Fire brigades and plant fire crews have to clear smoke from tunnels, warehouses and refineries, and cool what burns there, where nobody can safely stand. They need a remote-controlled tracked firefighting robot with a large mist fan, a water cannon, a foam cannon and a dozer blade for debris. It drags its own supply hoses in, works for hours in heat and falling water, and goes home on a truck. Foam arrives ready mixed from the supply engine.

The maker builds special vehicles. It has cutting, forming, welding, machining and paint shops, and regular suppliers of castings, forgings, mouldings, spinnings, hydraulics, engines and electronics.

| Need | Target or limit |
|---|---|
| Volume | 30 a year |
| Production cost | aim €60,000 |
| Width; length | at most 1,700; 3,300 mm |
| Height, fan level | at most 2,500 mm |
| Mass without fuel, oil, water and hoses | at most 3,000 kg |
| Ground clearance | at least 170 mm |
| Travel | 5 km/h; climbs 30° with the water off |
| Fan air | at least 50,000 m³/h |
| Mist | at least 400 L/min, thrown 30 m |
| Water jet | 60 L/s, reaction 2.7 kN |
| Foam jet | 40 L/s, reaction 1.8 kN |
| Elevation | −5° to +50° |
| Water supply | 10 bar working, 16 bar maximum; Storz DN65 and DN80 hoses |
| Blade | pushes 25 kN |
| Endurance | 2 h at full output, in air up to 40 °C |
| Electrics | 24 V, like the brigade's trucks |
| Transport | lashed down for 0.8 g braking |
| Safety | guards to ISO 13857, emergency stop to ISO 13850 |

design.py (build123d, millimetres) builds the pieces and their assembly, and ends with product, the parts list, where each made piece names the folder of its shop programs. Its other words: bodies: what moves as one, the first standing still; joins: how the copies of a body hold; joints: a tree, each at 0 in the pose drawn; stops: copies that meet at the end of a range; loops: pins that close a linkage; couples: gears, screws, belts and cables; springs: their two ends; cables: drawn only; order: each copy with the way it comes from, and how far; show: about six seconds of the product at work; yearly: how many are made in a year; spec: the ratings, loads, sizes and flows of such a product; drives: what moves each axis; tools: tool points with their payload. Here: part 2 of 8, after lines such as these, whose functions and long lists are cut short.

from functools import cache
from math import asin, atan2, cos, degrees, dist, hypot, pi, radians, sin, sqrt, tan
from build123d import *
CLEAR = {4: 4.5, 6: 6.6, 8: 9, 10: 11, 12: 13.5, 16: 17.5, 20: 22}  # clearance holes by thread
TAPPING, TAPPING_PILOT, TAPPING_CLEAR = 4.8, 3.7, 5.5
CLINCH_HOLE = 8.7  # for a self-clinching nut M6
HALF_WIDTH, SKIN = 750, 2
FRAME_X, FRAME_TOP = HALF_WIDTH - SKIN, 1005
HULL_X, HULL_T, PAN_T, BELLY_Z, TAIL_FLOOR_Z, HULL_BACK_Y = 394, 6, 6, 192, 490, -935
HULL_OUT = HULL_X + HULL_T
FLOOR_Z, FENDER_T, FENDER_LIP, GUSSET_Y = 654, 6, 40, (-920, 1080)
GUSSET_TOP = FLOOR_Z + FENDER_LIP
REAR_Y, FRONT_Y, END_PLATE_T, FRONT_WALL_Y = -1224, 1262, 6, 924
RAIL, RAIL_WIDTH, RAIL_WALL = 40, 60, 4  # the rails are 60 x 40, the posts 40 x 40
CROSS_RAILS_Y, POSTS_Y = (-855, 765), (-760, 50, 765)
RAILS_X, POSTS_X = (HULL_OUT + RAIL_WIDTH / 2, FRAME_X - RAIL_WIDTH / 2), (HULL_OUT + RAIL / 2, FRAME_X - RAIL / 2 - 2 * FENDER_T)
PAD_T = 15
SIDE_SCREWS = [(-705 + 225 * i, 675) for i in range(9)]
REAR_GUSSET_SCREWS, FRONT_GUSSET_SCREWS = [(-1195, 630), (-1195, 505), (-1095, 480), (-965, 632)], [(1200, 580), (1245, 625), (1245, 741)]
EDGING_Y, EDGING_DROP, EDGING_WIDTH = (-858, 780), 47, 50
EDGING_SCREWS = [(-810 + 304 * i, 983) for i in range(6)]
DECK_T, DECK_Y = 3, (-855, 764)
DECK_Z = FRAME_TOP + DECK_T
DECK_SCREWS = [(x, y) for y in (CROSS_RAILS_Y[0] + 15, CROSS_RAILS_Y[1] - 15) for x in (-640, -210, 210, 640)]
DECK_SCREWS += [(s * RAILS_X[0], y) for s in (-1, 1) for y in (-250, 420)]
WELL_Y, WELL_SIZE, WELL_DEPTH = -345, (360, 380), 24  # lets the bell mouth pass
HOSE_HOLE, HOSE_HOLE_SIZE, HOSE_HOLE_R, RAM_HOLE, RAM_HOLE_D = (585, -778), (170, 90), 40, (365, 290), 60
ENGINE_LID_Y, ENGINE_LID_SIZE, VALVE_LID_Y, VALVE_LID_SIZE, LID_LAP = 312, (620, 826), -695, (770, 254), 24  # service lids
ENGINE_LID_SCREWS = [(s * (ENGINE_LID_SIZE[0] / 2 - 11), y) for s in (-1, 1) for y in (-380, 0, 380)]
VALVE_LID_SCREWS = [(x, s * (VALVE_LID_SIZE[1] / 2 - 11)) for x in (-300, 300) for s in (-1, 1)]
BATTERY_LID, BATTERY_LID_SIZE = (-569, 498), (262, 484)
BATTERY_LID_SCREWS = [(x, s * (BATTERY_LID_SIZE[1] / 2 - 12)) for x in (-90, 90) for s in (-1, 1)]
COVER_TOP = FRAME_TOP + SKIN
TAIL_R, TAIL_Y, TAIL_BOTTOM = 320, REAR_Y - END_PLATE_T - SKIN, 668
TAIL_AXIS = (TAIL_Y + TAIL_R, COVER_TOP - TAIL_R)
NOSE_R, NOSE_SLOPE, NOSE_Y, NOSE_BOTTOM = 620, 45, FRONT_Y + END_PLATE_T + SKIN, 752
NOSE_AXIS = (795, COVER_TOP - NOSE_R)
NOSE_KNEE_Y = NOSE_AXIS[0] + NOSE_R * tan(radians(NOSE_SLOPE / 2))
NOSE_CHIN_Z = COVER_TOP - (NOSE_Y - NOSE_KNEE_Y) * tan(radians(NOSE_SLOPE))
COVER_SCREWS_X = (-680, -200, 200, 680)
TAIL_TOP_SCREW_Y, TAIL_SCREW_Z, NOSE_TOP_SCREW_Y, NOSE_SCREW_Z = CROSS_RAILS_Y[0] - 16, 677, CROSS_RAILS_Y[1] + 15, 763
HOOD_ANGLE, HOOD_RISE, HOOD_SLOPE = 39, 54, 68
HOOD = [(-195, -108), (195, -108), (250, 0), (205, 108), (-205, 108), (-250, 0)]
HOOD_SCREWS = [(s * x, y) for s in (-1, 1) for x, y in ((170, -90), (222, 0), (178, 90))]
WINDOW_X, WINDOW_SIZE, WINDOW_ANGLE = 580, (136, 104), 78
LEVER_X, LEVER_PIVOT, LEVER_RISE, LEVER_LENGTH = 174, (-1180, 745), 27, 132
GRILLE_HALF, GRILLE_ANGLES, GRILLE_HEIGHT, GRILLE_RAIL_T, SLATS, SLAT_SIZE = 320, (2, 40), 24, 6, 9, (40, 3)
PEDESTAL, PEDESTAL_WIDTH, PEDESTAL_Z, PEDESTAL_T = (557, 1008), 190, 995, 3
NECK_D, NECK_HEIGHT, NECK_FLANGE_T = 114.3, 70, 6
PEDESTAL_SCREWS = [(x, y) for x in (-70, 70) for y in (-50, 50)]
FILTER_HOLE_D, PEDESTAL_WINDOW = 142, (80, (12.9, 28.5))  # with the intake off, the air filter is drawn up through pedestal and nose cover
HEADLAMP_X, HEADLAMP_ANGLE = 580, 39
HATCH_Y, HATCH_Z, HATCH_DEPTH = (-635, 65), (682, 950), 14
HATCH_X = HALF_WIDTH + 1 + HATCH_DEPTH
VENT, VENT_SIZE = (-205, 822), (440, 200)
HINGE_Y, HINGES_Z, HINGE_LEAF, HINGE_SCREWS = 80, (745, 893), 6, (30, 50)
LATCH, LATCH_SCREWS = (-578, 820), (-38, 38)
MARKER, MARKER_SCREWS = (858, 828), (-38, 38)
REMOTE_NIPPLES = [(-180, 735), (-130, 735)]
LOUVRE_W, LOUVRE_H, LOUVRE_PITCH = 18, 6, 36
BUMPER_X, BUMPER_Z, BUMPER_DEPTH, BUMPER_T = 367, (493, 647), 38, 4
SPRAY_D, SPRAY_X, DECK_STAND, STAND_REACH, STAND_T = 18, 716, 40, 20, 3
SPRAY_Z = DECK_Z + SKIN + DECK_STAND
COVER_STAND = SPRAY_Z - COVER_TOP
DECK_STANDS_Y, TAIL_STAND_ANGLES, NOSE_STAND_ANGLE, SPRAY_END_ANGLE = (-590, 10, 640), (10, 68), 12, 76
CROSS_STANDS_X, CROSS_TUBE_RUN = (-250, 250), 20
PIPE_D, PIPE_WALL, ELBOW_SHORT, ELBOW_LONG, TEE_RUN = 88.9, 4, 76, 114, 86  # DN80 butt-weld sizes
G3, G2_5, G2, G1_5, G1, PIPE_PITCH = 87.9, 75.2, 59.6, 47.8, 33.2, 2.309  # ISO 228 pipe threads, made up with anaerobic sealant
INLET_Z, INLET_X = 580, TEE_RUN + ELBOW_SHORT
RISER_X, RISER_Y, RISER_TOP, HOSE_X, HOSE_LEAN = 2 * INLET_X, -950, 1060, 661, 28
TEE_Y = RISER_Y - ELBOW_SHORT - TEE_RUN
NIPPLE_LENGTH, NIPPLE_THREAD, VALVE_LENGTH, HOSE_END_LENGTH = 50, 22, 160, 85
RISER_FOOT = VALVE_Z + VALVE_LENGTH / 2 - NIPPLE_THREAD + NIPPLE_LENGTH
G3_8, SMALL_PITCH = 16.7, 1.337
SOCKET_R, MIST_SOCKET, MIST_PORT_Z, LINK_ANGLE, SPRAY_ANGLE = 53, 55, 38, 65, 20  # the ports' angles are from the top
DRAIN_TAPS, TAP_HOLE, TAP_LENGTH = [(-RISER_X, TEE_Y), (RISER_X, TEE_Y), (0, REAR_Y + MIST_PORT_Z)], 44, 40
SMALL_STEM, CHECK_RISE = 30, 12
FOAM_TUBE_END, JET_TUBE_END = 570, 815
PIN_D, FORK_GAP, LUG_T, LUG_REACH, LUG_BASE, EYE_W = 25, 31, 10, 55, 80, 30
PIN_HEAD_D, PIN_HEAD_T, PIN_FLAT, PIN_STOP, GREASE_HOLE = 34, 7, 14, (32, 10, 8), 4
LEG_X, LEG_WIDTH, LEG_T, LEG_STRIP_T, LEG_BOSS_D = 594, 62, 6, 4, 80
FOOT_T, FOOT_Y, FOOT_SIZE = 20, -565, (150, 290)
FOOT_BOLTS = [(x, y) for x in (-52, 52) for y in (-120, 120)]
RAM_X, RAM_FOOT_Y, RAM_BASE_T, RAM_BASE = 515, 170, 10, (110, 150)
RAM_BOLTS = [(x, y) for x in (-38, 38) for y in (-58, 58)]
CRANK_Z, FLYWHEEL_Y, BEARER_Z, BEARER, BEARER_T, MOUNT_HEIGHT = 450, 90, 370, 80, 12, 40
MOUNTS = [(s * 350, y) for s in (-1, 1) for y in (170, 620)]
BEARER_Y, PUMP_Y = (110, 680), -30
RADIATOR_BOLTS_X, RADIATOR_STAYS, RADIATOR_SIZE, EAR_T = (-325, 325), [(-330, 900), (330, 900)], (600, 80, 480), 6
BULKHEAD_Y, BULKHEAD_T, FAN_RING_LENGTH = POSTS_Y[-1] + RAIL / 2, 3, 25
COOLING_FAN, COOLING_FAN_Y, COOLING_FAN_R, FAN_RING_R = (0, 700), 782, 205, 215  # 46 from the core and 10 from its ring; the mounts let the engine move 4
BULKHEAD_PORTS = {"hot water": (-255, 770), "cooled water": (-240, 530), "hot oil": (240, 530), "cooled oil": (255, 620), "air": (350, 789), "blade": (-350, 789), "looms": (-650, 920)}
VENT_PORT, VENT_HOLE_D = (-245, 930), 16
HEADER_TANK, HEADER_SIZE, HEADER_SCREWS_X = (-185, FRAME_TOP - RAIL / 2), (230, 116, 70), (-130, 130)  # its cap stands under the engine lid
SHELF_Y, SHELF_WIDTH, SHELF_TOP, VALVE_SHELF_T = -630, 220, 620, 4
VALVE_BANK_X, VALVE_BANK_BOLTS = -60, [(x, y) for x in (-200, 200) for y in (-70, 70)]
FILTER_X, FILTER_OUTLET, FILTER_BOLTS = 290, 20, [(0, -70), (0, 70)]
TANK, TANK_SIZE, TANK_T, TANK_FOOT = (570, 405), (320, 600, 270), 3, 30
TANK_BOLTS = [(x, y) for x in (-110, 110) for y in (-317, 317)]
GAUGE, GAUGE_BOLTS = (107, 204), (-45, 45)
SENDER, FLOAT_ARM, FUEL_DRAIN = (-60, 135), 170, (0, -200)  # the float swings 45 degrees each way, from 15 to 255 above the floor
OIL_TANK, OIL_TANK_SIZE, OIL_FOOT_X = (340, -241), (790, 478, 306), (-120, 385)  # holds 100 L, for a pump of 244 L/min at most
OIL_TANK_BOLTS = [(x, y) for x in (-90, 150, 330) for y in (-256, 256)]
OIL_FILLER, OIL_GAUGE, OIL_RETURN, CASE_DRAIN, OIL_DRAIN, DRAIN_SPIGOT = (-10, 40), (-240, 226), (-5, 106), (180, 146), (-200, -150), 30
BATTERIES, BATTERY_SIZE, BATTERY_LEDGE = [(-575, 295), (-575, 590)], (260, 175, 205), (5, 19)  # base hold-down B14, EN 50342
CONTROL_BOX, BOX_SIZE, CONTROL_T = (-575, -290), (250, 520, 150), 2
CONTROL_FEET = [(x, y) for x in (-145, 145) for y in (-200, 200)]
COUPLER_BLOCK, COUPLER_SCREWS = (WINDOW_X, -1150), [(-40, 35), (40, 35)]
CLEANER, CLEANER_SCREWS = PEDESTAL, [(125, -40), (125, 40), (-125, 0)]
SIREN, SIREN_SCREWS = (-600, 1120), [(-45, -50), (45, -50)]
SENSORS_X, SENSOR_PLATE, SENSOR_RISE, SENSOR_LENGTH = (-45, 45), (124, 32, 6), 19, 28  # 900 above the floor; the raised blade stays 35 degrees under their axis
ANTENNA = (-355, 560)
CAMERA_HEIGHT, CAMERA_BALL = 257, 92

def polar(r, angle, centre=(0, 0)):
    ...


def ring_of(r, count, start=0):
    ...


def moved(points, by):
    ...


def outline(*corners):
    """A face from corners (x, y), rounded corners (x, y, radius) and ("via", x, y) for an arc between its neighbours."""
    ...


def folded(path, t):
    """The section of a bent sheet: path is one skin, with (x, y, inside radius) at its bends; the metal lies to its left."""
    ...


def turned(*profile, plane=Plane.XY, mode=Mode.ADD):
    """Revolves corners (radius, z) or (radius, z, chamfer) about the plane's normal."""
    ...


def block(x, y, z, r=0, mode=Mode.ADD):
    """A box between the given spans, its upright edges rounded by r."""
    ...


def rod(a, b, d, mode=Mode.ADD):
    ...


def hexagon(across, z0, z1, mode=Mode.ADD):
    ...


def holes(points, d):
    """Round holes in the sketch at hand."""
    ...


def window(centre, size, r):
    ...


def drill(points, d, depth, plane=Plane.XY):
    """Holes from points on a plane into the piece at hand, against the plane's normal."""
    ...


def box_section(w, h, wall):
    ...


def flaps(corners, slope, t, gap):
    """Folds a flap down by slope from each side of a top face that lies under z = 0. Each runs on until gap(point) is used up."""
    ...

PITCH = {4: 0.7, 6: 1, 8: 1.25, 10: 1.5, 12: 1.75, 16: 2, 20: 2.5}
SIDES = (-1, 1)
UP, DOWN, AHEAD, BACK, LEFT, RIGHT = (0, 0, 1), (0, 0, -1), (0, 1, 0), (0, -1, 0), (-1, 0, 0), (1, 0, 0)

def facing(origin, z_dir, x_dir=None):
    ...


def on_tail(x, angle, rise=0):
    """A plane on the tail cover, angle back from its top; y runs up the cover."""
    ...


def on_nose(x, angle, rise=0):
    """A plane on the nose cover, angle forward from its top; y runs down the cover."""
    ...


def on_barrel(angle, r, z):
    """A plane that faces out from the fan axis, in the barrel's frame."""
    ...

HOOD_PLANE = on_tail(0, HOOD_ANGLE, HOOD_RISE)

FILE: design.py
def fender(side, tapped):
    """Its lip stops short at both ends, where the gussets stand against its edge."""
    under, bend = FLOOR_Z - FENDER_T, FRAME_X - 2 * FENDER_T
    with BuildPart() as part:
        extrude(Plane.XZ.offset(-FRONT_Y) * folded([(HULL_OUT, under), (FRAME_X, under, FENDER_T), (FRAME_X, GUSSET_TOP)], FENDER_T), FRONT_Y - REAR_Y)
        for end, start, relief in zip((REAR_Y, FRONT_Y), GUSSET_Y, (FENDER_T, -FENDER_T)):
            block((bend, HALF_WIDTH), sorted((end, start + relief)), (under, GUSSET_TOP), mode=Mode.SUBTRACT)
            block((bend, FRAME_X - FENDER_T), sorted((end, start)), (under, FLOOR_Z))
        drill(SIDE_SCREWS[:-1], 6, FENDER_T, Plane.YZ.offset(FRAME_X))
        drill([(abs(x), y) for x, y in tapped + moved(COUPLER_SCREWS, COUPLER_BLOCK)], 6, FENDER_T, Plane.XY.offset(FLOOR_Z))
        if side > 0:
            drill(moved(OIL_TANK_BOLTS[2:], OIL_TANK), 8, FENDER_T, Plane.XY.offset(FLOOR_Z))
            drill(moved([FUEL_DRAIN], TANK), 50, FENDER_T, Plane.XY.offset(FLOOR_Z))
        if side < 0:
            mirror(about=Plane.YZ, mode=Mode.REPLACE)
    return part.part


CLAMP_SCREWS = [(0, s * (BATTERY_SIZE[1] / 2 + 10)) for s in SIDES]


def make_left_fender():
    return fender(-1, moved(CONTROL_FEET, CONTROL_BOX) + moved(SIREN_SCREWS, SIREN) + [(x + aside, y) for x, y in BATTERIES for _, aside in CLAMP_SCREWS])


def make_right_fender():
    return fender(1, moved(TANK_BOLTS, TANK) + moved(CLEANER_SCREWS, CLEANER))


LEVER_SCREWS = [(-28, 662), (28, 662)]


def make_rear_plate():
    with BuildPart() as part:
        with BuildSketch():
            add(outline((-FRAME_X, TAIL_FLOOR_Z - 2), (FRAME_X, TAIL_FLOOR_Z - 2), (FRAME_X, TAIL_AXIS[1]), (-FRAME_X, TAIL_AXIS[1])))
            holes([(s * RISER_X, INLET_Z) for s in SIDES], G3 + 1)
            holes([(x, INLET_Z) for x in (-INLET_X, 0, INLET_X)], G2_5 + 1)
            holes([(x, TAIL_SCREW_Z) for x in COVER_SCREWS_X[::3]] + [(s * LEVER_X + x, z) for s in SIDES for x, z in LEVER_SCREWS], 6)
        extrude(amount=END_PLATE_T)
    return part.part


def make_front_plate():
    with BuildPart() as part:
        with BuildSketch():
            add(outline((-FRAME_X, 595, 10), (FRAME_X, 595, 10), (FRAME_X, NOSE_SCREW_Z + 12), (-FRAME_X, NOSE_SCREW_Z + 12)))
            holes([(x, NOSE_SCREW_Z) for x in COVER_SCREWS_X], 6)
            holes(REMOTE_NIPPLES, 16)
        extrude(amount=END_PLATE_T)
    return part.part


def make_rear_gusset():
    with BuildPart() as part:
        with BuildSketch():
            add(outline((REAR_Y, GUSSET_TOP), (REAR_Y, 490), (-1080, 462, 5), (-1040, 545, 60), (-950, 622, 20), (GUSSET_Y[0], FLOOR_Z - FENDER_T), (GUSSET_Y[0], GUSSET_TOP, 5)))
            holes(REAR_GUSSET_SCREWS, 6)
        extrude(amount=FENDER_T)
    return part.part


def make_front_gusset():
    with BuildPart() as part:
        with BuildSketch():
            add(outline((FRONT_Y, NOSE_SCREW_Z), (FRONT_Y - 34, NOSE_SCREW_Z, 8), (FRONT_Y - 34, GUSSET_TOP, 8), (GUSSET_Y[1], GUSSET_TOP, 5), (GUSSET_Y[1], FLOOR_Z - FENDER_T), (1195, 552, 8), (FRONT_Y, 605)))
            holes(FRONT_GUSSET_SCREWS + SIDE_SCREWS[-1:], 6)
        extrude(amount=FENDER_T)
    return part.part


def make_post():
    with BuildPart() as part:
        with BuildSketch():
            box_section(RAIL, RAIL, RAIL_WALL)
        extrude(amount=FRAME_TOP - RAIL - FLOOR_Z)
    return part.part


def make_bulkhead():
    """Parts the cold air in the nose from the engine bay, so the cooling fan can draw only through the radiator."""
    pan, lip, top = BELLY_Z + PAN_T, FRAME_X - FENDER_T, FRAME_TOP - RAIL
    right = [(20, pan + 15), (20, pan), (HULL_X, pan), (HULL_X, FLOOR_Z + 10), (HULL_OUT, FLOOR_Z + 10), (HULL_OUT, FLOOR_Z), (lip - FENDER_T, FLOOR_Z), (lip, FLOOR_Z + FENDER_T),
             (lip, GUSSET_TOP), (FRAME_X - 1, GUSSET_TOP), (FRAME_X - 1, top)]  # the notch at its foot lets water run to the pan's drain
    with BuildPart() as part:
        with BuildSketch():
            add(outline(*right, *[(-x, z) for x, z in right[::-1]]))
            holes([COOLING_FAN], 2 * (FAN_RING_R + BULKHEAD_T) + 0.4)
            holes(BULKHEAD_PORTS.values(), RAM_HOLE_D)
            holes([VENT_PORT], VENT_HOLE_D)
            holes(RADIATOR_STAYS, CLEAR[10])
        extrude(amount=BULKHEAD_T)
    return part.part


def make_fan_ring():
    with BuildPart() as part:
        shell(FAN_RING_R, BULKHEAD_T, FAN_RING_LENGTH, SEAM)
    return part.part


RAIL_Y = (CROSS_RAILS_Y[0] + RAIL_WIDTH / 2, CROSS_RAILS_Y[1] - RAIL_WIDTH / 2)


def side_rail(top_holes, side_holes):
    """A deck rail along y, its top at z = 0."""
    with BuildPart() as part:
        with BuildSketch(Plane.XZ.offset(-RAIL_Y[1])):
            with Locations((0, -RAIL / 2)):
                box_section(RAIL_WIDTH, RAIL, RAIL_WALL)
        extrude(amount=RAIL_Y[1] - RAIL_Y[0])
        drill(top_holes, 6, RAIL_WALL)
        for side in SIDES if side_holes else ():
            drill([(y, side * (z - FRAME_TOP)) for y, z in side_holes], 6, RAIL_WALL, facing((side * RAIL_WIDTH / 2, 0, 0), (side, 0, 0)))
    return part.part


def make_inner_rail():
    return side_rail([(0, y) for x, y in DECK_SCREWS if x == RAILS_X[0]], [])


def make_outer_rail():
    """Tapped on both sides, so that one piece serves left and right."""
    return side_rail([(s * (SPRAY_X + STAND_REACH - RAILS_X[1]), y) for s in SIDES for y in DECK_STANDS_Y], EDGING_SCREWS)


def cross_rail(y, cover_y, rear_holes=()):
    with BuildPart() as part:
        with BuildSketch(Plane.YZ):
            with Locations((0, -RAIL / 2)):
                box_section(RAIL_WIDTH, RAIL, RAIL_WALL)
        extrude(amount=FRAME_X, both=True)
        drill([(a, b - y) for a, b in DECK_SCREWS if abs(b - y) < RAIL_WIDTH / 2] + [(x, cover_y - y) for x in COVER_SCREWS_X], 6, RAIL_WALL)
        if rear_holes:
            drill(rear_holes, 6, RAIL_WALL, Plane.XZ.offset(RAIL_WIDTH / 2))
    return part.part


def make_rear_rail():
    return cross_rail(CROSS_RAILS_Y[0], TAIL_TOP_SCREW_Y)


def make_front_rail():
    return cross_rail(CROSS_RAILS_Y[1], NOSE_TOP_SCREW_Y, [(HEADER_TANK[0] + x, -RAIL / 2) for x in HEADER_SCREWS_X])


PAD_X, PAD_WIDTH = sum(RAILS_X) / 2, RAILS_X[1] - RAILS_X[0] - RAIL_WIDTH


def deck_pad(length, x, bolts, thread):
    with BuildPart() as part:
        with BuildSketch():
            Rectangle(PAD_WIDTH, length)
            holes(moved(bolts, (x - PAD_X, 0)), thread)
        extrude(amount=-PAD_T)
    return part.part


def make_leg_pad():
    return deck_pad(FOOT_SIZE[1] + 10, LEG_X, FOOT_BOLTS, 16)


def make_cylinder_pad():
    return deck_pad(RAM_BASE[1] + 10, RAM_X, RAM_BOLTS, 12)


def make_engine_bearer():
    with BuildPart() as part:
        with BuildSketch(Plane.XZ):
            Polygon((0, 0), (-BEARER, 0), (-BEARER, -BEARER_T), (-BEARER_T, -BEARER_T), (-BEARER_T, -BEARER), (0, -BEARER), align=None)
        extrude(amount=(BEARER_Y[1] - BEARER_Y[0]) / 2, both=True)
        drill([(x - HULL_X, y - sum(BEARER_Y) / 2) for x, y in MOUNTS if x > 0], 12, BEARER_T)
    return part.part


def make_valve_shelf():
    half = SHELF_WIDTH / 2
    with BuildPart() as part:
        extrude(Plane.YZ * folded([(half, -40), (half, 0, 5), (-half, 0, 5), (-half, -40)], VALVE_SHELF_T), HULL_X, both=True)
        drill(moved(VALVE_BANK_BOLTS, (VALVE_BANK_X, 0)) + moved(FILTER_BOLTS, (FILTER_X, 0)), CLEAR[8], VALVE_SHELF_T)
        drill([(FILTER_X, 0)], 56, VALVE_SHELF_T)
    return part.part


def make_clevis_lug():
    """The pin lies at the origin; the foot is welded on at y = -LUG_REACH."""
    with BuildPart() as part:
        with BuildSketch():
            add(outline((-LUG_BASE / 2, -LUG_REACH), (LUG_BASE / 2, -LUG_REACH), polar(28, 12), ("via", 0, 28), polar(28, 168)))
            holes([(0, 0)], PIN_D + 0.3)
        extrude(amount=LUG_T / 2, both=True)
    return part.part


PIN_END = FORK_GAP / 2 + LUG_T + PIN_HEAD_T


def make_clevis_pin():
    """The flat on its head keeps it from turning in the lugs. Grease goes down its axis and out into the bush."""
    half = FORK_GAP / 2 + LUG_T
    with BuildPart() as part:
        turned((0, PIN_END), (PIN_HEAD_D / 2, PIN_END, 1), (PIN_HEAD_D / 2, half), (PIN_D / 2 - 0.03, half), (PIN_D / 2 - 0.03, -half, 1), (8.2, -half), (8.2, -half - 4), (10, -half - 5.8), (10, -half - 28, 1.5), (0, -half - 28))
        block((-PIN_HEAD_D / 2, PIN_HEAD_D / 2), (-PIN_HEAD_D / 2, -PIN_FLAT), (half, PIN_END), mode=Mode.SUBTRACT)
        drill([(0, 0)], 6, 9, Plane.XY.offset(PIN_END))
        drill([(0, 0)], 6 - PITCH[6], PIN_END + GREASE_HOLE, Plane.XY.offset(PIN_END))
        drill([(0, 0)], GREASE_HOLE, PIN_D / 2, Plane.YZ.offset(PIN_D / 2))
    return part.part


def make_pin_stop():
    """Welded to a lug, against the flat of the pin's head."""
    with BuildPart() as part:
        block((-PIN_STOP[0] / 2, PIN_STOP[0] / 2), (-PIN_STOP[1], 0), (0, PIN_STOP[2]))
    return part.part


def grease_nipple(z):
    """The cone head of DIN 71412, in the piece at hand."""
    turned((0, z), (2.5, z), (2.5, z + 2), (3.25, z + 3), (3.25, z + 5), (2, z + 7), (0, z + 7))


def make_pin_nipple():
    with BuildPart() as part:
        hexagon(7, 0, 3)
        rod((0, 0, -5), (0, 0, 0), 6)
        grease_nipple(3)
    return part.part


GREASE_STEM, REMOTE_NIPPLE = 20, 30


def make_grease_stem():
    with BuildPart() as part:
        hexagon(10, 0, 8)
        rod((0, 0, -5), (0, 0, GREASE_STEM), 6)
        rod((0, 0, -5), (0, 0, GREASE_STEM), 2.5, Mode.SUBTRACT)
    return part.part


def make_remote_nipple():
    """In the front plate; a line runs from it to a pin of the blade's cylinder."""
    with BuildPart() as part:
        hexagon(19, 0, 5)
        turned((0, -REMOTE_NIPPLE), (3, -REMOTE_NIPPLE), (3, -14), (8, -14), (8, 0), (0, 0))
        grease_nipple(5)
    return part.part


# ---------------------------------------------------------------- covers
def side_outline():
    rear = REAR_Y - END_PLATE_T - BUMPER_DEPTH
    tail, nose = TAIL_R - SKIN, NOSE_R - SKIN
    return outline((rear, BUMPER_Z[0]), (-1075, 457), (-1035, 545, 150), (-915, 645, 150), (1040, 645, 260), (1190, 540, 15), (FRONT_Y, 598), (FRONT_Y, NOSE_CHIN_Z + 5),
                   polar(nose, 90 - NOSE_SLOPE, NOSE_AXIS), ("via", *polar(nose, 70, NOSE_AXIS)), (NOSE_AXIS[0], FRAME_TOP), (TAIL_AXIS[0], FRAME_TOP),
                   ("via", *polar(tail, 135, TAIL_AXIS)), polar(tail, 180, TAIL_AXIS), (TAIL_Y + SKIN, BUMPER_Z[1] + 12), (rear, BUMPER_Z[1]))


# Louvres as (y from, y to, z): two columns at the tail and one at the nose
LOUVRES = [(y, -890, 715 + LOUVRE_PITCH * i) for i, y in enumerate((-1170, -1170, -1160, -1145, -1120, -1090, -1040))]
LOUVRES += [(-860, -715, 715 + LOUVRE_PITCH * i) for i in (0, 1, 5, 6)] + [(-1170, -1070, 566 + LOUVRE_PITCH * i) for i in (0, 1)]
LOUVRES += [(y0, y1, 715 + LOUVRE_PITCH * i) for i, (y0, y1) in enumerate(((1030, 1220), (1010, 1220), (990, 1200), (970, 1160), (950, 1110)))]
FLAP, FLAP_SIZE, FLAP_RISE = (-788, 823), (110, 70), 3  # raised field between the tail louvres
BUMPER_HOLE = (-1248, 570)
DOOR, DOOR_SIZE = (-290, 818), (630, 230)
GAUGE_WINDOW = (TANK[1] + GAUGE[0], FLOOR_Z + GAUGE[1])


def louvre(y0, y1, z, side, lift):
    """The wedge of a louvre that opens downward, standing on the face at lift."""
    low, high, top = z - LOUVRE_W / 2, z + LOUVRE_W / 2, side * (lift + LOUVRE_H)
    a, b, c, d = ((y, v, side * lift) for y, v in ((y0, low), (y1, low), (y1, high), (y0, high)))
    e, f = (y0 + LOUVRE_H, low, top), (y1 - LOUVRE_H, low, top)
    return Solid(Shell([Face(Wire.make_polygon(corners)) for corners in ((a, b, c, d), (a, b, f, e), (e, f, c, d), (a, e, d), (b, c, f))])).fix()


def raised_field(side, lift):
    return loft([Plane.XY.offset(side * (lift + rise)) * outline(*[(FLAP[0] + u * (FLAP_SIZE[0] / 2 + flare), FLAP[1] + v * (FLAP_SIZE[1] / 2 + flare), 6 + flare) for u, v in ((-1, -1), (1, -1), (1, 1), (-1, 1))])
                 for rise, flare in ((0, FLAP_RISE), (FLAP_RISE, 0))], mode=Mode.PRIVATE)


def panel_holes(side):
    """The round holes of a side panel, by diameter. Over its length the M6 screws need coarse clearance holes."""
    hinges = [(HINGE_Y + y, z) for y in HINGE_SCREWS for z in HINGES_Z if side < 0]
    return {TAPPING_PILOT: [(MARKER[0] + y, MARKER[1]) for y in MARKER_SCREWS] + hinges, 7: SIDE_SCREWS + REAR_GUSSET_SCREWS + FRONT_GUSSET_SCREWS + EDGING_SCREWS, 12: [MARKER], 24: [BUMPER_HOLE]}


def panel_window(side):
    """The door to the control box on the left, the fuel gauge's window on the right."""
    (y, z), (width, height) = (DOOR, DOOR_SIZE) if side < 0 else (GAUGE_WINDOW, (64, 132))
    return outline(*[(y + u * width / 2, z + v * height / 2, 15) for u, v in ((-1, -1), (1, -1), (1, 1), (-1, 1))])


def side_panel(side):
    """Its inner face lies on z = 0."""
    with BuildPart() as part:
        with BuildSketch():
            add(side_outline())
            add(panel_window(side), mode=Mode.SUBTRACT)
            for d, points in panel_holes(side).items():
                holes(points, d)
        extrude(amount=side * SKIN)
        add([louvre(*row, side, SKIN) for row in LOUVRES] + [raised_field(side, SKIN)])
        add([louvre(*row, side, 0) for row in LOUVRES] + [raised_field(side, 0)], mode=Mode.SUBTRACT)
    return part.part


def make_left_panel():
    return side_panel(-1)


def make_right_panel():
    return side_panel(1)


VENT_SCREWS = [(x * (VENT_SIZE[0] / 2 - 10), y * (VENT_SIZE[1] / 2 - 10)) for x in SIDES for y in SIDES]


def make_hatch():
    """A shallow pan, its outer face on z = 0; x runs toward the tail."""
    (y0, y1), (z0, z1), edge = HATCH_Y, HATCH_Z, 2 * SKIN
    corners = [(-y1 + edge, z0 + edge), (-y0 - edge, z0 + edge), (-y0 - edge, z1 - edge), (-y1 + edge, z1 - edge)]
    with BuildPart() as part:
        with BuildSketch():
            add(outline(*corners))
            window((-VENT[0], VENT[1]), (VENT_SIZE[0] - 40, VENT_SIZE[1] - 40), 10)
            holes([(-LATCH[0], LATCH[1])], 22.5)
            holes(moved(VENT_SCREWS, (-VENT[0], VENT[1])) + [(-LATCH[0], LATCH[1] + z) for z in LATCH_SCREWS] + [(y - HINGE_Y, z) for y in HINGE_SCREWS for z in HINGES_Z], TAPPING_PILOT)
        extrude(amount=-SKIN)
        flaps(corners, 90, SKIN, lambda p: p.Z + HATCH_DEPTH)
    return part.part


def pierced(face, cut_out, points):
    """A face with the same opening at many points."""
    return Face(face.outer_wire(), face.inner_wires() + [Pos(*p) * cut_out.outer_wire() for p in points])


def make_hatch_vent():
    with BuildPart() as part:
        with BuildSketch() as blank:
            RectangleRounded(*VENT_SIZE, 5)
            holes(VENT_SCREWS, TAPPING_CLEAR)
        extrude(pierced(blank.face(), outline((-21, -2), (21, -2), (21, 2), (-21, 2)), [(49 * (i - 3.5), 11 * j) for i in range(8) for j in range(-7, 8)]), 1.5)
    return part.part


def make_hinge_base():
    """The hinge's axis is z; x points out from the panel, y forward."""
    depth = HATCH_X + HINGE_LEAF - HALF_WIDTH
    with BuildPart() as part:
        extrude(outline((0, 8), (0, 62), (-depth, 62), (-depth, 8)), 17, both=True)
        for side in SIDES:
            rod((0, 0, side * 9), (0, 0, side * 17), 14)
            block((-7, 0), (0, 8), sorted((side * 9, side * 17)))
        rod((0, 0, -9), (0, 0, 9), 6)
        drill([(y, 0) for y in HINGE_SCREWS], TAPPING_CLEAR, depth, Plane.YZ)
        drill([(y, 0) for y in HINGE_SCREWS], 10.5, depth - 4, Plane.YZ)
    return part.part


def make_hinge_leaf():
    with BuildPart() as part:
        extrude(outline((0, -8), (0, -62), (-HINGE_LEAF, -62), (-HINGE_LEAF, -8)), 17, both=True)
        rod((0, 0, -8.9), (0, 0, 8.9), 14)
        block((-HINGE_LEAF, 0), (-8, 0), (-8.9, 8.9))
        rod((0, 0, -9), (0, 0, 9), 6.1, Mode.SUBTRACT)
        drill([(-y, 0) for y in HINGE_SCREWS], TAPPING_CLEAR, HINGE_LEAF, Plane.YZ)
        drill([(-y, 0) for y in HINGE_SCREWS], 10.5, 4.2, Plane.YZ)
    return part.part


def make_latch_body():
    with BuildPart() as part:
        block((-16, 16), (-50, 50), (0, 4), 8)
        rod((0, 0, 0), (0, 0, -12), 22)
        rod((0, 0, 4), (0, 0, -12), 10.1, Mode.SUBTRACT)
        drill([(0, z) for z in LATCH_SCREWS], TAPPING_CLEAR, 4, Plane.XY.offset(4))
    return part.part


CAM_DEPTH, CAM_T = HATCH_X - FRAME_X, 3


def make_latch_handle():
    """T-handle and stem, with a square for the cam."""
    with BuildPart() as part:
        block((-8, 8), (-28, 28), (4.1, 13), 7)
        rod((0, 0, 5), (0, 0, -CAM_DEPTH), 10)
        rod((0, 0, -12.1), (0, 0, -CAM_DEPTH), 16)
        block((-4, 4), (-4, 4), (0.5 - CAM_DEPTH - CAM_T, -CAM_DEPTH))
        rod((0, 0, -CAM_DEPTH - CAM_T), (0, 0, 10 - CAM_DEPTH), 6, Mode.SUBTRACT)
    return part.part


def make_latch_cam():
    """Draws behind the side panel."""
    with BuildPart() as part:
        block((-9, 40), (-9, 9), (-CAM_T, 0), 5)
        block((-4.05, 4.05), (-4.05, 4.05), (-CAM_T, 0), mode=Mode.SUBTRACT)
    return part.part


def make_marker_lamp():
    with BuildPart() as part:
        block((-52, 52), (-38, 38), (0, 9), 7)
        chamfer(part.edges().group_by(Axis.Z)[-1], 3)
        drill([(y, 0) for y in MARKER_SCREWS], TAPPING_CLEAR, 9, Plane.XY.offset(9))
        drill([(y, 0) for y in MARKER_SCREWS], 10.5, 5, Plane.XY.offset(9))
    return part.part


DECK_LID_SCREWS = moved(ENGINE_LID_SCREWS, (0, ENGINE_LID_Y)) + moved(VALVE_LID_SCREWS, (0, VALVE_LID_Y)) + moved(BATTERY_LID_SCREWS, BATTERY_LID)

def make_deck():
    stands = [(s * (SPRAY_X + STAND_REACH), y) for s in SIDES for y in DECK_STANDS_Y]
    with BuildPart() as part:
        with BuildSketch():
            add(outline((-FRAME_X, DECK_Y[0]), (FRAME_X, DECK_Y[0]), (FRAME_X, DECK_Y[1]), (-FRAME_X, DECK_Y[1])))
            holes(DECK_SCREWS + stands, CLEAR[6])
            window((0, WELL_Y), [size + 60 for size in WELL_SIZE], 10)
            holes([ANTENNA], 16.5)
            holes([TANK, *moved([OIL_FILLER], OIL_TANK)], 76)
            for side in SIDES:
                holes(moved(FOOT_BOLTS, (side * LEG_X, FOOT_Y)), CLEAR[16])
                holes(moved(RAM_BOLTS, (side * RAM_X, RAM_FOOT_Y)), CLEAR[12])
                holes([(side * RAM_HOLE[0], RAM_HOLE[1])], RAM_HOLE_D)
                window((side * HOSE_HOLE[0], HOSE_HOLE[1]), HOSE_HOLE_SIZE, HOSE_HOLE_R)
            for centre, size in (((0, ENGINE_LID_Y), ENGINE_LID_SIZE), ((0, VALVE_LID_Y), VALVE_LID_SIZE), (BATTERY_LID, BATTERY_LID_SIZE)):
                window(centre, [side - 2 * LID_LAP for side in size], 20)
            holes(DECK_LID_SCREWS, CLINCH_HOLE)
        extrude(amount=DECK_T)
    return part.part


def make_engine_lid():
    """The legs stand on the deck, so the engine is served through this lid."""
    with BuildPart() as part:
        with BuildSketch():
            RectangleRounded(*ENGINE_LID_SIZE, 15)
            holes(ENGINE_LID_SCREWS, CLEAR[6])
        extrude(amount=DECK_T)
    return part.part


def make_battery_lid():
    """Over the batteries and the main fuse."""
    with BuildPart() as part:
        with BuildSketch():
            RectangleRounded(*BATTERY_LID_SIZE, 15)
            holes(BATTERY_LID_SCREWS, CLEAR[6])
        extrude(amount=DECK_T)
    return part.part


def make_valve_lid():
    """Over the valve bank and the oil filter; cooling air leaves by its slots."""
    with BuildPart() as part:
        with BuildSketch():
            RectangleRounded(*VALVE_LID_SIZE, 15)
            holes(VALVE_LID_SCREWS, CLEAR[6])
            with GridLocations(48, 66, 15, 3):
                SlotOverall(52, 18, rotation=90, mode=Mode.SUBTRACT)
        extrude(amount=DECK_T)
    return part.part


def grommet(hole):
    r = hole / 2
    with BuildPart() as part:
        turned((r - 4, 3, 1), (r + 5, 3, 1), (r + 5, 0), (r, 0), (r, -DECK_T), (r + 0.7, -DECK_T), (r - 1, -DECK_T - 4), (r - 4, -DECK_T - 4))
    return part.part


def make_deck_grommet():
    """Snaps into the deck round a tilt cylinder's hoses, or into the bulkhead"""
    return grommet(RAM_HOLE_D)


def make_vent_grommet():
    return grommet(VENT_HOLE_D)


def make_hose_grommet():
    """Snaps into the deck round the hoses and leads that rise to the barrel"""
    with BuildPart() as part:
        for grow, z, mode in ((5, (0, 3), Mode.ADD), (0, (-DECK_T, 0), Mode.ADD), (0.7, (-DECK_T - 3, -DECK_T), Mode.ADD), (-3, (-DECK_T - 3, 3), Mode.SUBTRACT)):
            block(*[(-size / 2 - grow, size / 2 + grow) for size in HOSE_HOLE_SIZE], z, HOSE_HOLE_R + grow, mode)
    return part.part


def make_deck_well():
    """Drawn bottom up: its floor's underside is z = 0."""
    corners = [(u * WELL_SIZE[0] / 2, v * WELL_SIZE[1] / 2) for u, v in ((-1, -1), (1, -1), (1, 1), (-1, 1))]
    with BuildPart() as part:
        with BuildSketch():
            add(outline(*corners))
            holes([(0, 0)], 16)
        extrude(amount=-SKIN)
        flaps(corners, 30, SKIN, lambda p: p.Z + WELL_DEPTH)
    return part.part


def edging(side):
    top = DECK_Z + SKIN
    with BuildPart() as part:
        extrude(Plane.XZ.offset(-EDGING_Y[1]) * folded([(HALF_WIDTH + SKIN, top - EDGING_DROP), (HALF_WIDTH + SKIN, top, SKIN), (HALF_WIDTH + SKIN - EDGING_WIDTH, top)], SKIN), EDGING_Y[1] - EDGING_Y[0])
        drill(EDGING_SCREWS, CLEAR[6], SKIN, Plane.YZ.offset(HALF_WIDTH + SKIN))
        drill([(SPRAY_X + STAND_REACH, y) for y in DECK_STANDS_Y], CLEAR[6], SKIN, Plane.XY.offset(top))
        if side < 0:
            mirror(about=Plane.YZ, mode=Mode.REPLACE)
    return part.part


def make_left_edging():
    return edging(-1)


def make_right_edging():
    return edging(1)


def cut_curved(axis, r, x, angles, corner=0):
    """Cuts a window between two x and two angles through a rolled skin, its edges square to the skin as the laser leaves them."""
    start, end = angles
    wedge = extrude(Plane.YZ.offset(x[0]) * outline(polar(r - 12, start, axis), ("via", *polar(r - 12, (start + end) / 2, axis)), polar(r - 12, end, axis),
                                                    polar(r + 8, end, axis), ("via", *polar(r + 8, (start + end) / 2, axis)), polar(r + 8, start, axis)), x[1] - x[0], mode=Mode.PRIVATE)
    add(wedge.solid().fillet(corner, wedge.edges().filter_by(GeomType.LINE).filter_by(Axis.X, reverse=True)) if corner else wedge, mode=Mode.SUBTRACT)


def make_tail_cover():
    with BuildPart() as part:
        extrude(Plane.YZ * folded([(DECK_Y[0] - 2, COVER_TOP), (TAIL_Y, COVER_TOP, TAIL_R - SKIN), (TAIL_Y, TAIL_BOTTOM)], SKIN), FRAME_X, both=True)
        cut_curved(TAIL_AXIS, TAIL_R, (-190, 190), (90 + HOOD_ANGLE - 17, 90 + HOOD_ANGLE + 17))
        for side in SIDES:
            for x, (width, height), corner in ((WINDOW_X, WINDOW_SIZE, 12), (LEVER_X, (20, 96), 9)):
                half = degrees(height / 2 / TAIL_R)
                cut_curved(TAIL_AXIS, TAIL_R, (side * x - width / 2, side * x + width / 2), (90 + WINDOW_ANGLE - half, 90 + WINDOW_ANGLE + half), corner)
            left, right = (side * RISER_X + x for x in (-58, 58))  # the riser's slot
            cut_curved(TAIL_AXIS, TAIL_R, (left, right), (80, 108.2), 50)
            block((left, right), (TAIL_AXIS[0] - 10, DECK_Y[0]), (COVER_TOP - 10, COVER_TOP + 10), mode=Mode.SUBTRACT)
            for angle in TAIL_STAND_ANGLES:
                drill([(0, 0)], TAPPING_PILOT, 4, on_tail(side * (SPRAY_X + STAND_REACH), angle))
            drill([(0, 0)], 20, 4, on_tail(side * SPRAY_X, SPRAY_END_ANGLE + 8))
        drill([(x, TAIL_TOP_SCREW_Y) for x in COVER_SCREWS_X], CLEAR[6], SKIN, Plane.XY.offset(COVER_TOP))
        drill([(x, TAIL_SCREW_Z) for x in COVER_SCREWS_X[::3]], CLEAR[6], SKIN, Plane.XZ.offset(-TAIL_Y))
    return part.part


def make_hood():
    def gap(point):
        spot = HOOD_PLANE.from_local_coords(point)
        return dist((spot.Y, spot.Z), TAIL_AXIS) - TAIL_R - 0.1

    with BuildPart() as part:
        with BuildSketch():
            add(outline(*HOOD))
            add(outline(*[(x * 0.83, y * 0.7, 15) for x, y in HOOD]), mode=Mode.SUBTRACT)
            holes(HOOD_SCREWS, TAPPING_PILOT)
        extrude(amount=-SKIN)
        flaps(HOOD, HOOD_SLOPE, SKIN, gap)
    return part.part


def make_hood_plate():
    slots = [(46 * (i + j % 2 / 2), 19 * j) for j in range(-4, 5) for i in range(-5, 5)]
    with BuildPart() as part:
        with BuildSketch() as blank:
            add(outline(*[(x * 1.03, y, 170) if y == 0 else (x, y, 8) for x, y in HOOD]))
            holes(HOOD_SCREWS, TAPPING_CLEAR)
        extrude(pierced(blank.face(), outline((-15, -4.5, 4), (15, -4.5, 4), (15, 4.5, 4), (-15, 4.5, 4)), [(x, y) for x, y in slots if abs(x) + 0.42 * abs(y) < 198]), 1.5)
    return part.part


def make_nose_cover():
    with BuildPart() as part:
        extrude(Plane.YZ * folded([(NOSE_Y, NOSE_BOTTOM), (NOSE_Y, NOSE_CHIN_Z, SKIN), (NOSE_KNEE_Y, COVER_TOP, NOSE_R - SKIN), (DECK_Y[1] + 2, COVER_TOP)], SKIN), FRAME_X, both=True)
        cut_curved(NOSE_AXIS, NOSE_R, (15 - GRILLE_HALF, GRILLE_HALF - 15), (91 - GRILLE_ANGLES[1], 89 - GRILLE_ANGLES[0]))
        for side in SIDES:
            half, (back, front) = PEDESTAL_WINDOW
            cut_curved(NOSE_AXIS, NOSE_R, (side * PEDESTAL[0] - half, side * PEDESTAL[0] + half), (90 - front, 90 - back), 10)
            drill([(0, 0)], CLEAR[10], 4, on_nose(side * HEADLAMP_X, HEADLAMP_ANGLE))
            drill([(0, 0)], TAPPING_PILOT, 4, on_nose(side * (SPRAY_X + STAND_REACH), NOSE_STAND_ANGLE))
        drill([(x, CROSS_TUBE_RUN - STAND_REACH) for x in CROSS_STANDS_X], TAPPING_PILOT, 4, on_nose(0, NOSE_SLOPE))
        drill([(x, NOSE_TOP_SCREW_Y) for x in COVER_SCREWS_X], CLEAR[6], SKIN, Plane.XY.offset(COVER_TOP))
        drill([(x, NOSE_SCREW_Z) for x in COVER_SCREWS_X], CLEAR[6], SKIN, Plane.XZ.offset(SKIN - NOSE_Y))
    return part.part


def make_grille_rail():
    first, last = (90 - angle for angle in GRILLE_ANGLES)
    low, high = ([polar(r, first), ("via", *polar(r, (first + last) / 2)), polar(r, last)] for r in (NOSE_R, NOSE_R + GRILLE_HEIGHT))
    with BuildPart() as part:
        extrude(outline(*low, *high[::-1]), GRILLE_RAIL_T)
    return part.part


def make_grille_slat():
    with BuildPart() as part:
        with BuildSketch(Plane.YZ):
            Rectangle(*SLAT_SIZE)
        extrude(amount=GRILLE_HALF - GRILLE_RAIL_T, both=True)
    return part.part


def make_sensor_plate():
    """Stands on the lowest slat, and carries the range sensors."""
    width, height, t = SENSOR_PLATE
    with BuildPart() as part:
        with BuildSketch():
            add(outline((-width / 2, 0), (width / 2, 0), (width / 2, height, 10), (-width / 2, height, 10)))
            holes([(x, SENSOR_RISE) for x in SENSORS_X], 16)
        extrude(amount=t)
    return part.part


def nose_height(y):
    return NOSE_AXIS[1] + sqrt(NOSE_R ** 2 - (y - NOSE_AXIS[0]) ** 2)


PEDESTAL_Y = (NOSE_AXIS[0] + sqrt(NOSE_R ** 2 - (PEDESTAL_Z - PEDESTAL_T - NOSE_AXIS[1]) ** 2), PEDESTAL[1] + PEDESTAL_WIDTH / 2)


def make_pedestal():
    back, front = PEDESTAL_Y
    with BuildPart() as part:
        extrude(Plane.YZ * folded([(front, nose_height(front - PEDESTAL_T)), (front, PEDESTAL_Z, PEDESTAL_T), (back, PEDESTAL_Z)], PEDESTAL_T), PEDESTAL_WIDTH / 2, both=True)
        drill([(0, PEDESTAL[1])], FILTER_HOLE_D, PEDESTAL_T, Plane.XY.offset(PEDESTAL_Z))
        drill(moved(PEDESTAL_SCREWS, (0, PEDESTAL[1])), CLINCH_HOLE, PEDESTAL_T, Plane.XY.offset(PEDESTAL_Z))
    return part.part


def make_pedestal_cheek():
    back, front = PEDESTAL_Y
    with BuildPart() as part:
        extrude(outline((back, nose_height(back)), ("via", PEDESTAL[1], nose_height(PEDESTAL[1])), (front, nose_height(front)), (front, PEDESTAL_Z, 6), (back, PEDESTAL_Z)), PEDESTAL_T)
    return part.part


def make_bumper():
    """The right half, its web's back on y = 0; turned over, it is the left one."""
    half = (BUMPER_Z[1] - BUMPER_Z[0]) / 2
    with BuildPart() as part:
        extrude(Plane.YZ.offset(BUMPER_X) * folded([(-BUMPER_DEPTH, -half), (0, -half, 5), (0, half, 5), (-BUMPER_DEPTH, half)], BUMPER_T), FRAME_X - BUMPER_X)
        extrude(Plane.XZ.offset(-1) * outline((BUMPER_X - 1, 62), (BUMPER_X, 62), ("via", RISER_X + 80, 0), (BUMPER_X, -62), (BUMPER_X - 1, -62)), BUMPER_T + 2, mode=Mode.SUBTRACT)
    return part.part


SPRAY_START = polar(TAIL_R + COVER_STAND, 90 + SPRAY_END_ANGLE, TAIL_AXIS)
SPRAY_LEAD = 14


def make_spray_tube():
    """Drawn in (y, z), from the rear nozzle over the deck to the front corner."""
    tail, nose = TAIL_R + COVER_STAND, NOSE_R + COVER_STAND
    end = polar(nose, 90 - NOSE_SLOPE, NOSE_AXIS)
    with BuildPart() as part:
        with BuildLine() as path:
            Line(polar(SPRAY_LEAD, 180 + SPRAY_END_ANGLE, SPRAY_START), SPRAY_START)
            ThreePointArc(SPRAY_START, polar(tail, 120, TAIL_AXIS), (TAIL_AXIS[0], SPRAY_Z))
            Line((TAIL_AXIS[0], SPRAY_Z), (NOSE_AXIS[0], SPRAY_Z))
            ThreePointArc((NOSE_AXIS[0], SPRAY_Z), polar(nose, 70, NOSE_AXIS), end)
            Line(end, polar(CROSS_TUBE_RUN - 10, -NOSE_SLOPE, end))
        with BuildSketch(Plane(path.line @ 0, z_dir=path.line % 0)):
            Circle(SPRAY_D / 2)
            holes([(0, 0)], SPRAY_D - 3)
        sweep(path=path.line)
    return part.part


def make_cross_tube():
    with BuildPart() as part:
        with BuildSketch():
            Circle(SPRAY_D / 2)
            holes([(0, 0)], SPRAY_D - 3)
        extrude(amount=SPRAY_X - 10, both=True)
    return part.part


def make_corner_nozzle():
    """Compression elbow with a fan jet: tubes enter from -x and -y, the jet leaves toward +x."""
    with BuildPart() as part:
        rod((-22, 0, 0), (13, 0, 0), 25)
        rod((0, -20, 0), (0, 0, 0), 24)
        rod((13, 0, 0), (28, 0, 0), 14)
        for way in (LEFT, BACK):
            rod(tuple(Vector(way) * 10), tuple(Vector(way) * 23), SPRAY_D, Mode.SUBTRACT)
            rod(tuple(Vector(way) * -3), tuple(Vector(way) * 10), 12, Mode.SUBTRACT)
        rod((0, 0, 0), (28, 0, 0), 4, Mode.SUBTRACT)
    return part.part


def tail_nozzle(side):
    """Compression tee with a fan jet: the tube enters from +y, the jet leaves toward that side, the feed comes from -z."""
    with BuildPart() as part:
        rod((0, 0, 0), (0, -58, 0), 25)
        rod((0, -24, 0), (side * 34, -24, 0), 14)
        rod((0, -46, 0), (0, -46, -24), 16)
        rod((0, 0, 0), (0, -SPRAY_LEAD, 0), SPRAY_D, Mode.SUBTRACT)
        rod((0, 0, 0), (0, -52, 0), 12, Mode.SUBTRACT)
        rod((0, -24, 0), (side * 34, -24, 0), 4, Mode.SUBTRACT)
        rod((0, -46, 0), (0, -46, -24), 10, Mode.SUBTRACT)
    return part.part


def make_left_tail_nozzle():
    return tail_nozzle(-1)


def make_right_tail_nozzle():
    return tail_nozzle(1)


def tube_stand(height, screw):
    """An angle welded under a tube along y, its foot toward +x."""
    with BuildPart() as part:
        extrude(Plane.XZ * folded([(-STAND_T / 2, height - SPRAY_D / 2 - 0.08), (-STAND_T / 2, 0, STAND_T), (STAND_REACH + 8, 0)], STAND_T), 8, both=True)
        drill([(STAND_REACH, 0)], screw, STAND_T, Plane.XY.offset(STAND_T))
    return part.part


def make_deck_stand():
    return tube_stand(DECK_STAND, CLEAR[6])


def make_cover_stand():
    return tube_stand(COVER_STAND, TAPPING_CLEAR)


LAMP_FACE = Plane(Vector(0, 0, 60), x_dir=RIGHT, z_dir=(0, *polar(1, HEADLAMP_ANGLE)))


def make_headlamp():
    """Stands on z = 0, square to the nose; its beam is level."""
    with BuildPart() as part:
        turned((0, -32), (32, -32), ("via", 53, -18), (63, 4), (63, 18), (57, 18), (57, 12), (0, 12), plane=LAMP_FACE)
        rod((0, 0, 0), (0, 0, 45), 22)
        rod((0, 0, 0), (0, 0, -16), 10)
    return part.part


def make_headlamp_lens():
    with BuildPart() as part:
        turned((0, 12), (57, 12), (57, 18), (0, 20))
        for x, y in [(0, 0), *ring_of(36, 6)]:
            rod((x, y, 15), (x, y, 22), 26)
    return part.part


def make_intake_flange():
    """Also the lid of the air cleaner."""
    with BuildPart() as part:
        with BuildSketch():
            RectangleRounded(170, FILTER_HOLE_D + 10, 30)
            holes([(0, 0)], NECK_D - 8)
            holes(PEDESTAL_SCREWS, CLEAR[6])
        extrude(amount=NECK_FLANGE_T)
    return part.part


def make_intake_neck():
    with BuildPart() as part:
        with BuildSketch():
            Circle(NECK_D / 2)
            holes([(0, 0)], NECK_D - 6)
        extrude(amount=NECK_HEIGHT - NECK_FLANGE_T)
    return part.part


def make_intake_cap():
    """Mushroom pre-cleaner; its clamp band grips the neck."""
    with BuildPart() as part:
        turned((NECK_D / 2, -18), (62, -18), (62, 48), (82, 48), (96, 42), (98, 48), ("via", 80, 72), (40, 82), (0, 84), (0, 78), (54, 70), (54, 0), (NECK_D / 2, 0))
    return part.part


def make_camera_base():
    with BuildPart() as part:
        block((-92, 92), (-75, 85), (0, 14), 14)
        turned((0, 14), (68, 14), (68, 62), (72, 66), (72, 84, 3), (25, 84), (25, 110), (0, 110))
        drill(PEDESTAL_SCREWS, CLEAR[6], 14, Plane.XY.offset(14))
    return part.part


def make_camera_fork():
    with BuildPart() as part:
        turned((25.1, 84.1), (66, 84.1), (66, 120), (80, 150), (80, 158), (0, 158), (0, 110.1), (25.1, 110.1))
        for side in SIDES:
            extrude(Plane.YZ.offset(side * 70) * outline((-38, 140), (38, 140), (46, CAMERA_HEIGHT), ("via", 0, CAMERA_HEIGHT + 46), (-46, CAMERA_HEIGHT)), side * 28)
            turned((0, 97), (38, 97), (30, 106), (0, 108), plane=facing((0, 0, CAMERA_HEIGHT), (side, 0, 0)))
        rod((-85, 0, CAMERA_HEIGHT), (85, 0, CAMERA_HEIGHT), 30.1, Mode.SUBTRACT)
    return part.part


CAMERA_WINDOWS = (-30, 32)


def make_camera_head():
    """A ball with flat cheeks on trunnions along x; it looks along y."""
    with BuildPart() as part:
        Sphere(CAMERA_BALL, rotation=(0, 90, 0))
        block((-69.8, 69.8), (-CAMERA_BALL, 76), (-CAMERA_BALL, CAMERA_BALL), mode=Mode.INTERSECT)
        rod((-84, 0, 0), (84, 0, 0), 30)
        drill([(0, -z) for z in CAMERA_WINDOWS], 38, 4, facing((0, 76, 0), AHEAD))
    return part.part


def make_camera_window():
    with BuildPart() as part:
        Cylinder(19, 4, align=(Align.CENTER, Align.CENTER, Align.MIN))
    return part.part


# ---------------------------------------------------------------- water
def pipe(length):
    with BuildPart() as part:
        with BuildSketch():
            Circle(PIPE_D / 2)
            holes([(0, 0)], PIPE_D - 2 * PIPE_WALL)
        extrude(amount=length)
    return part.part


def make_riser_pipe():
    return pipe(RISER_TOP - RISER_FOOT)


def make_foam_tube():
    return pipe(FOAM_TUBE_END - ELBOW_LONG)


def make_jet_tube():
    return pipe(JET_TUBE_END - ELBOW_LONG)


def elbow(r):
    """Starts at the origin along z and ends along x."""
    with BuildPart() as part:
        with BuildSketch():
            Circle(PIPE_D / 2)
            holes([(0, 0)], PIPE_D - 2 * PIPE_WALL)
        revolve(axis=Axis((r, 0, 0), AHEAD), revolution_arc=90)
    return part.part


def make_elbow():
    return elbow(ELBOW_SHORT)


def make_cannon_elbow():
    return elbow(ELBOW_LONG)


def make_tee():
    """Its lower socket takes a drain tap, its upper one feeds the body's sprays."""
    with BuildPart() as part:
        for d, socket, mode in ((PIPE_D, 28, Mode.ADD), (PIPE_D - 2 * PIPE_WALL, G3_8, Mode.SUBTRACT)):
            rod((0, 0, -TEE_RUN), (0, 0, TEE_RUN), d, mode)
            rod((0, 0, 0), (TEE_RUN, 0, 0), d - 0.4, mode)
            rod((0, -SOCKET_R, 0), (0, SOCKET_R, 0), socket, mode)
    return part.part


TAP_STUD, TAP_BORE, TAP_THROW, TAP_PLUG_D = 9, 7, 5.2, 20


def make_drain_tap():
    """Its thread points to -z. The hole in its floor is off the axis, like that in the plug."""
    with BuildPart() as part:
        hexagon(27, 0, TAP_LENGTH)
        rod((0, 0, -TAP_STUD), (0, 0, 0), G3_8)
        turned((0, -TAP_STUD), (5.5, -TAP_STUD), (5.5, 3), (9, 3), (9, 9), (0, 9), mode=Mode.SUBTRACT)
        rod((TAP_THROW, 0, 9), (TAP_THROW, 0, 13), TAP_BORE, Mode.SUBTRACT)
        rod((0, 0, 13), (0, 0, TAP_LENGTH), TAP_PLUG_D + 0.1, Mode.SUBTRACT)
    return part.part


def make_tap_plug():
    """Drawn shut."""
    with BuildPart() as part:
        rod((0, 0, 13.05), (0, 0, TAP_LENGTH + 24), TAP_PLUG_D)
        block((-20, 20), (-3, 3), (TAP_LENGTH + 4, TAP_LENGTH + 24), 2)
        rod((0, -TAP_THROW, 13), (0, -TAP_THROW, TAP_LENGTH + 24), TAP_BORE, Mode.SUBTRACT)
    return part.part


def make_check_valve():
    """Its thread points to -z, its hose tail to +x."""
    with BuildPart() as part:
        hexagon(22, 0, 2 * CHECK_RISE)
        rod((0, 0, -TAP_STUD), (0, 0, 0), G3_8)
        rod((0, 0, CHECK_RISE), (SMALL_STEM, 0, CHECK_RISE), 10)
        rod((0, 0, -TAP_STUD), (0, 0, 5), 10, Mode.SUBTRACT)
        rod((0, 0, CHECK_RISE), (SMALL_STEM, 0, CHECK_RISE), 8, Mode.SUBTRACT)
    return part.part


def make_pipe_nipple():
    """Weld end at z = 0, thread G3 at the other."""
    bore, relief = 38, NIPPLE_LENGTH - NIPPLE_THREAD
    with BuildPart() as part:
        turned((bore, 0), (PIPE_D / 2, 0, 1), (PIPE_D / 2, 14), (47.5, 14), (47.5, relief), (G3 / 2 - 2, relief), (G3 / 2 - 2, relief + 5), (G3 / 2, relief + 7), (G3 / 2, NIPPLE_LENGTH, 2), (bore, NIPPLE_LENGTH))
    return part.part


def inlet_socket(thread, length):
    """Bears on the rear plate at z = 0; its weld end is at length."""
    with BuildPart() as part:
        turned((thread / 2, 0), (SOCKET_R, 0, 1), (SOCKET_R, length - 6), (PIPE_D / 2 + 2, length), (thread / 2, length))
    return part.part


OUTER_SOCKET, INNER_SOCKET = TEE_Y - TEE_RUN - REAR_Y, TEE_Y - ELBOW_SHORT - REAR_Y


def make_outer_socket():
    return inlet_socket(G3, OUTER_SOCKET)


def make_inner_socket():
    return inlet_socket(G2_5, INNER_SOCKET)


MIST_PORTS = [180, -LINK_ANGLE, LINK_ANGLE, -SPRAY_ANGLE, SPRAY_ANGLE]  # drain, the links from the cannons' feeds, the sprays
SOCKET_THREAD = 24


def make_mist_socket():
    """Lies between the middle coupling and the mist valve, x up. The body's sprays are fed here, ahead of every valve."""
    r, end, chamber = G2_5 / 2, MIST_SOCKET + NIPPLE_THREAD, round(G2_5 / 2 - 0.64 * PIPE_PITCH, 2)
    with BuildPart() as part:
        turned((r, 0), (SOCKET_R, 0, 1), (SOCKET_R, MIST_SOCKET, 1), (r - 2, MIST_SOCKET), (r - 2, MIST_SOCKET + 5), (r, MIST_SOCKET + 7), (r, end, 2), (31, end),
               (31, MIST_SOCKET - 5), (chamber, MIST_SOCKET - 5), (chamber, SOCKET_THREAD), (r, SOCKET_THREAD))
        for angle in MIST_PORTS:
            drill([(0, 0)], G3_8, SOCKET_R - 30, on_barrel(angle, SOCKET_R, MIST_PORT_Z))
    return part.part


def make_spray_stem():
    return hose_stem(G3_8, 22, 10, 8, SMALL_STEM)


def hose_coupling(thread, outer, bore):
    """Storz coupling: its shoulder is z = 0, its thread points to -z."""
    with BuildPart() as part:
        turned((bore / 2, -26), (thread / 2, -26, 1.5), (thread / 2, 0), (outer / 2 - 10, 0), (outer / 2 - 10, 14), (outer / 2, 18), (outer / 2, 42, 3), (outer / 2 - 9, 42), (outer / 2 - 9, 30), (bore / 2 + 6, 30), (bore / 2 + 6, 38), (bore / 2, 38))
        for side in SIDES:
            block(sorted((side * (outer / 2 - 17), side * (outer / 2 - 8))), (-11, 11), (30, 52), 2)  # claws
    return part.part


def make_large_coupling():
    return hose_coupling(G3, 134, 74)


def make_small_coupling():
    return hose_coupling(G2_5, 116, 62)
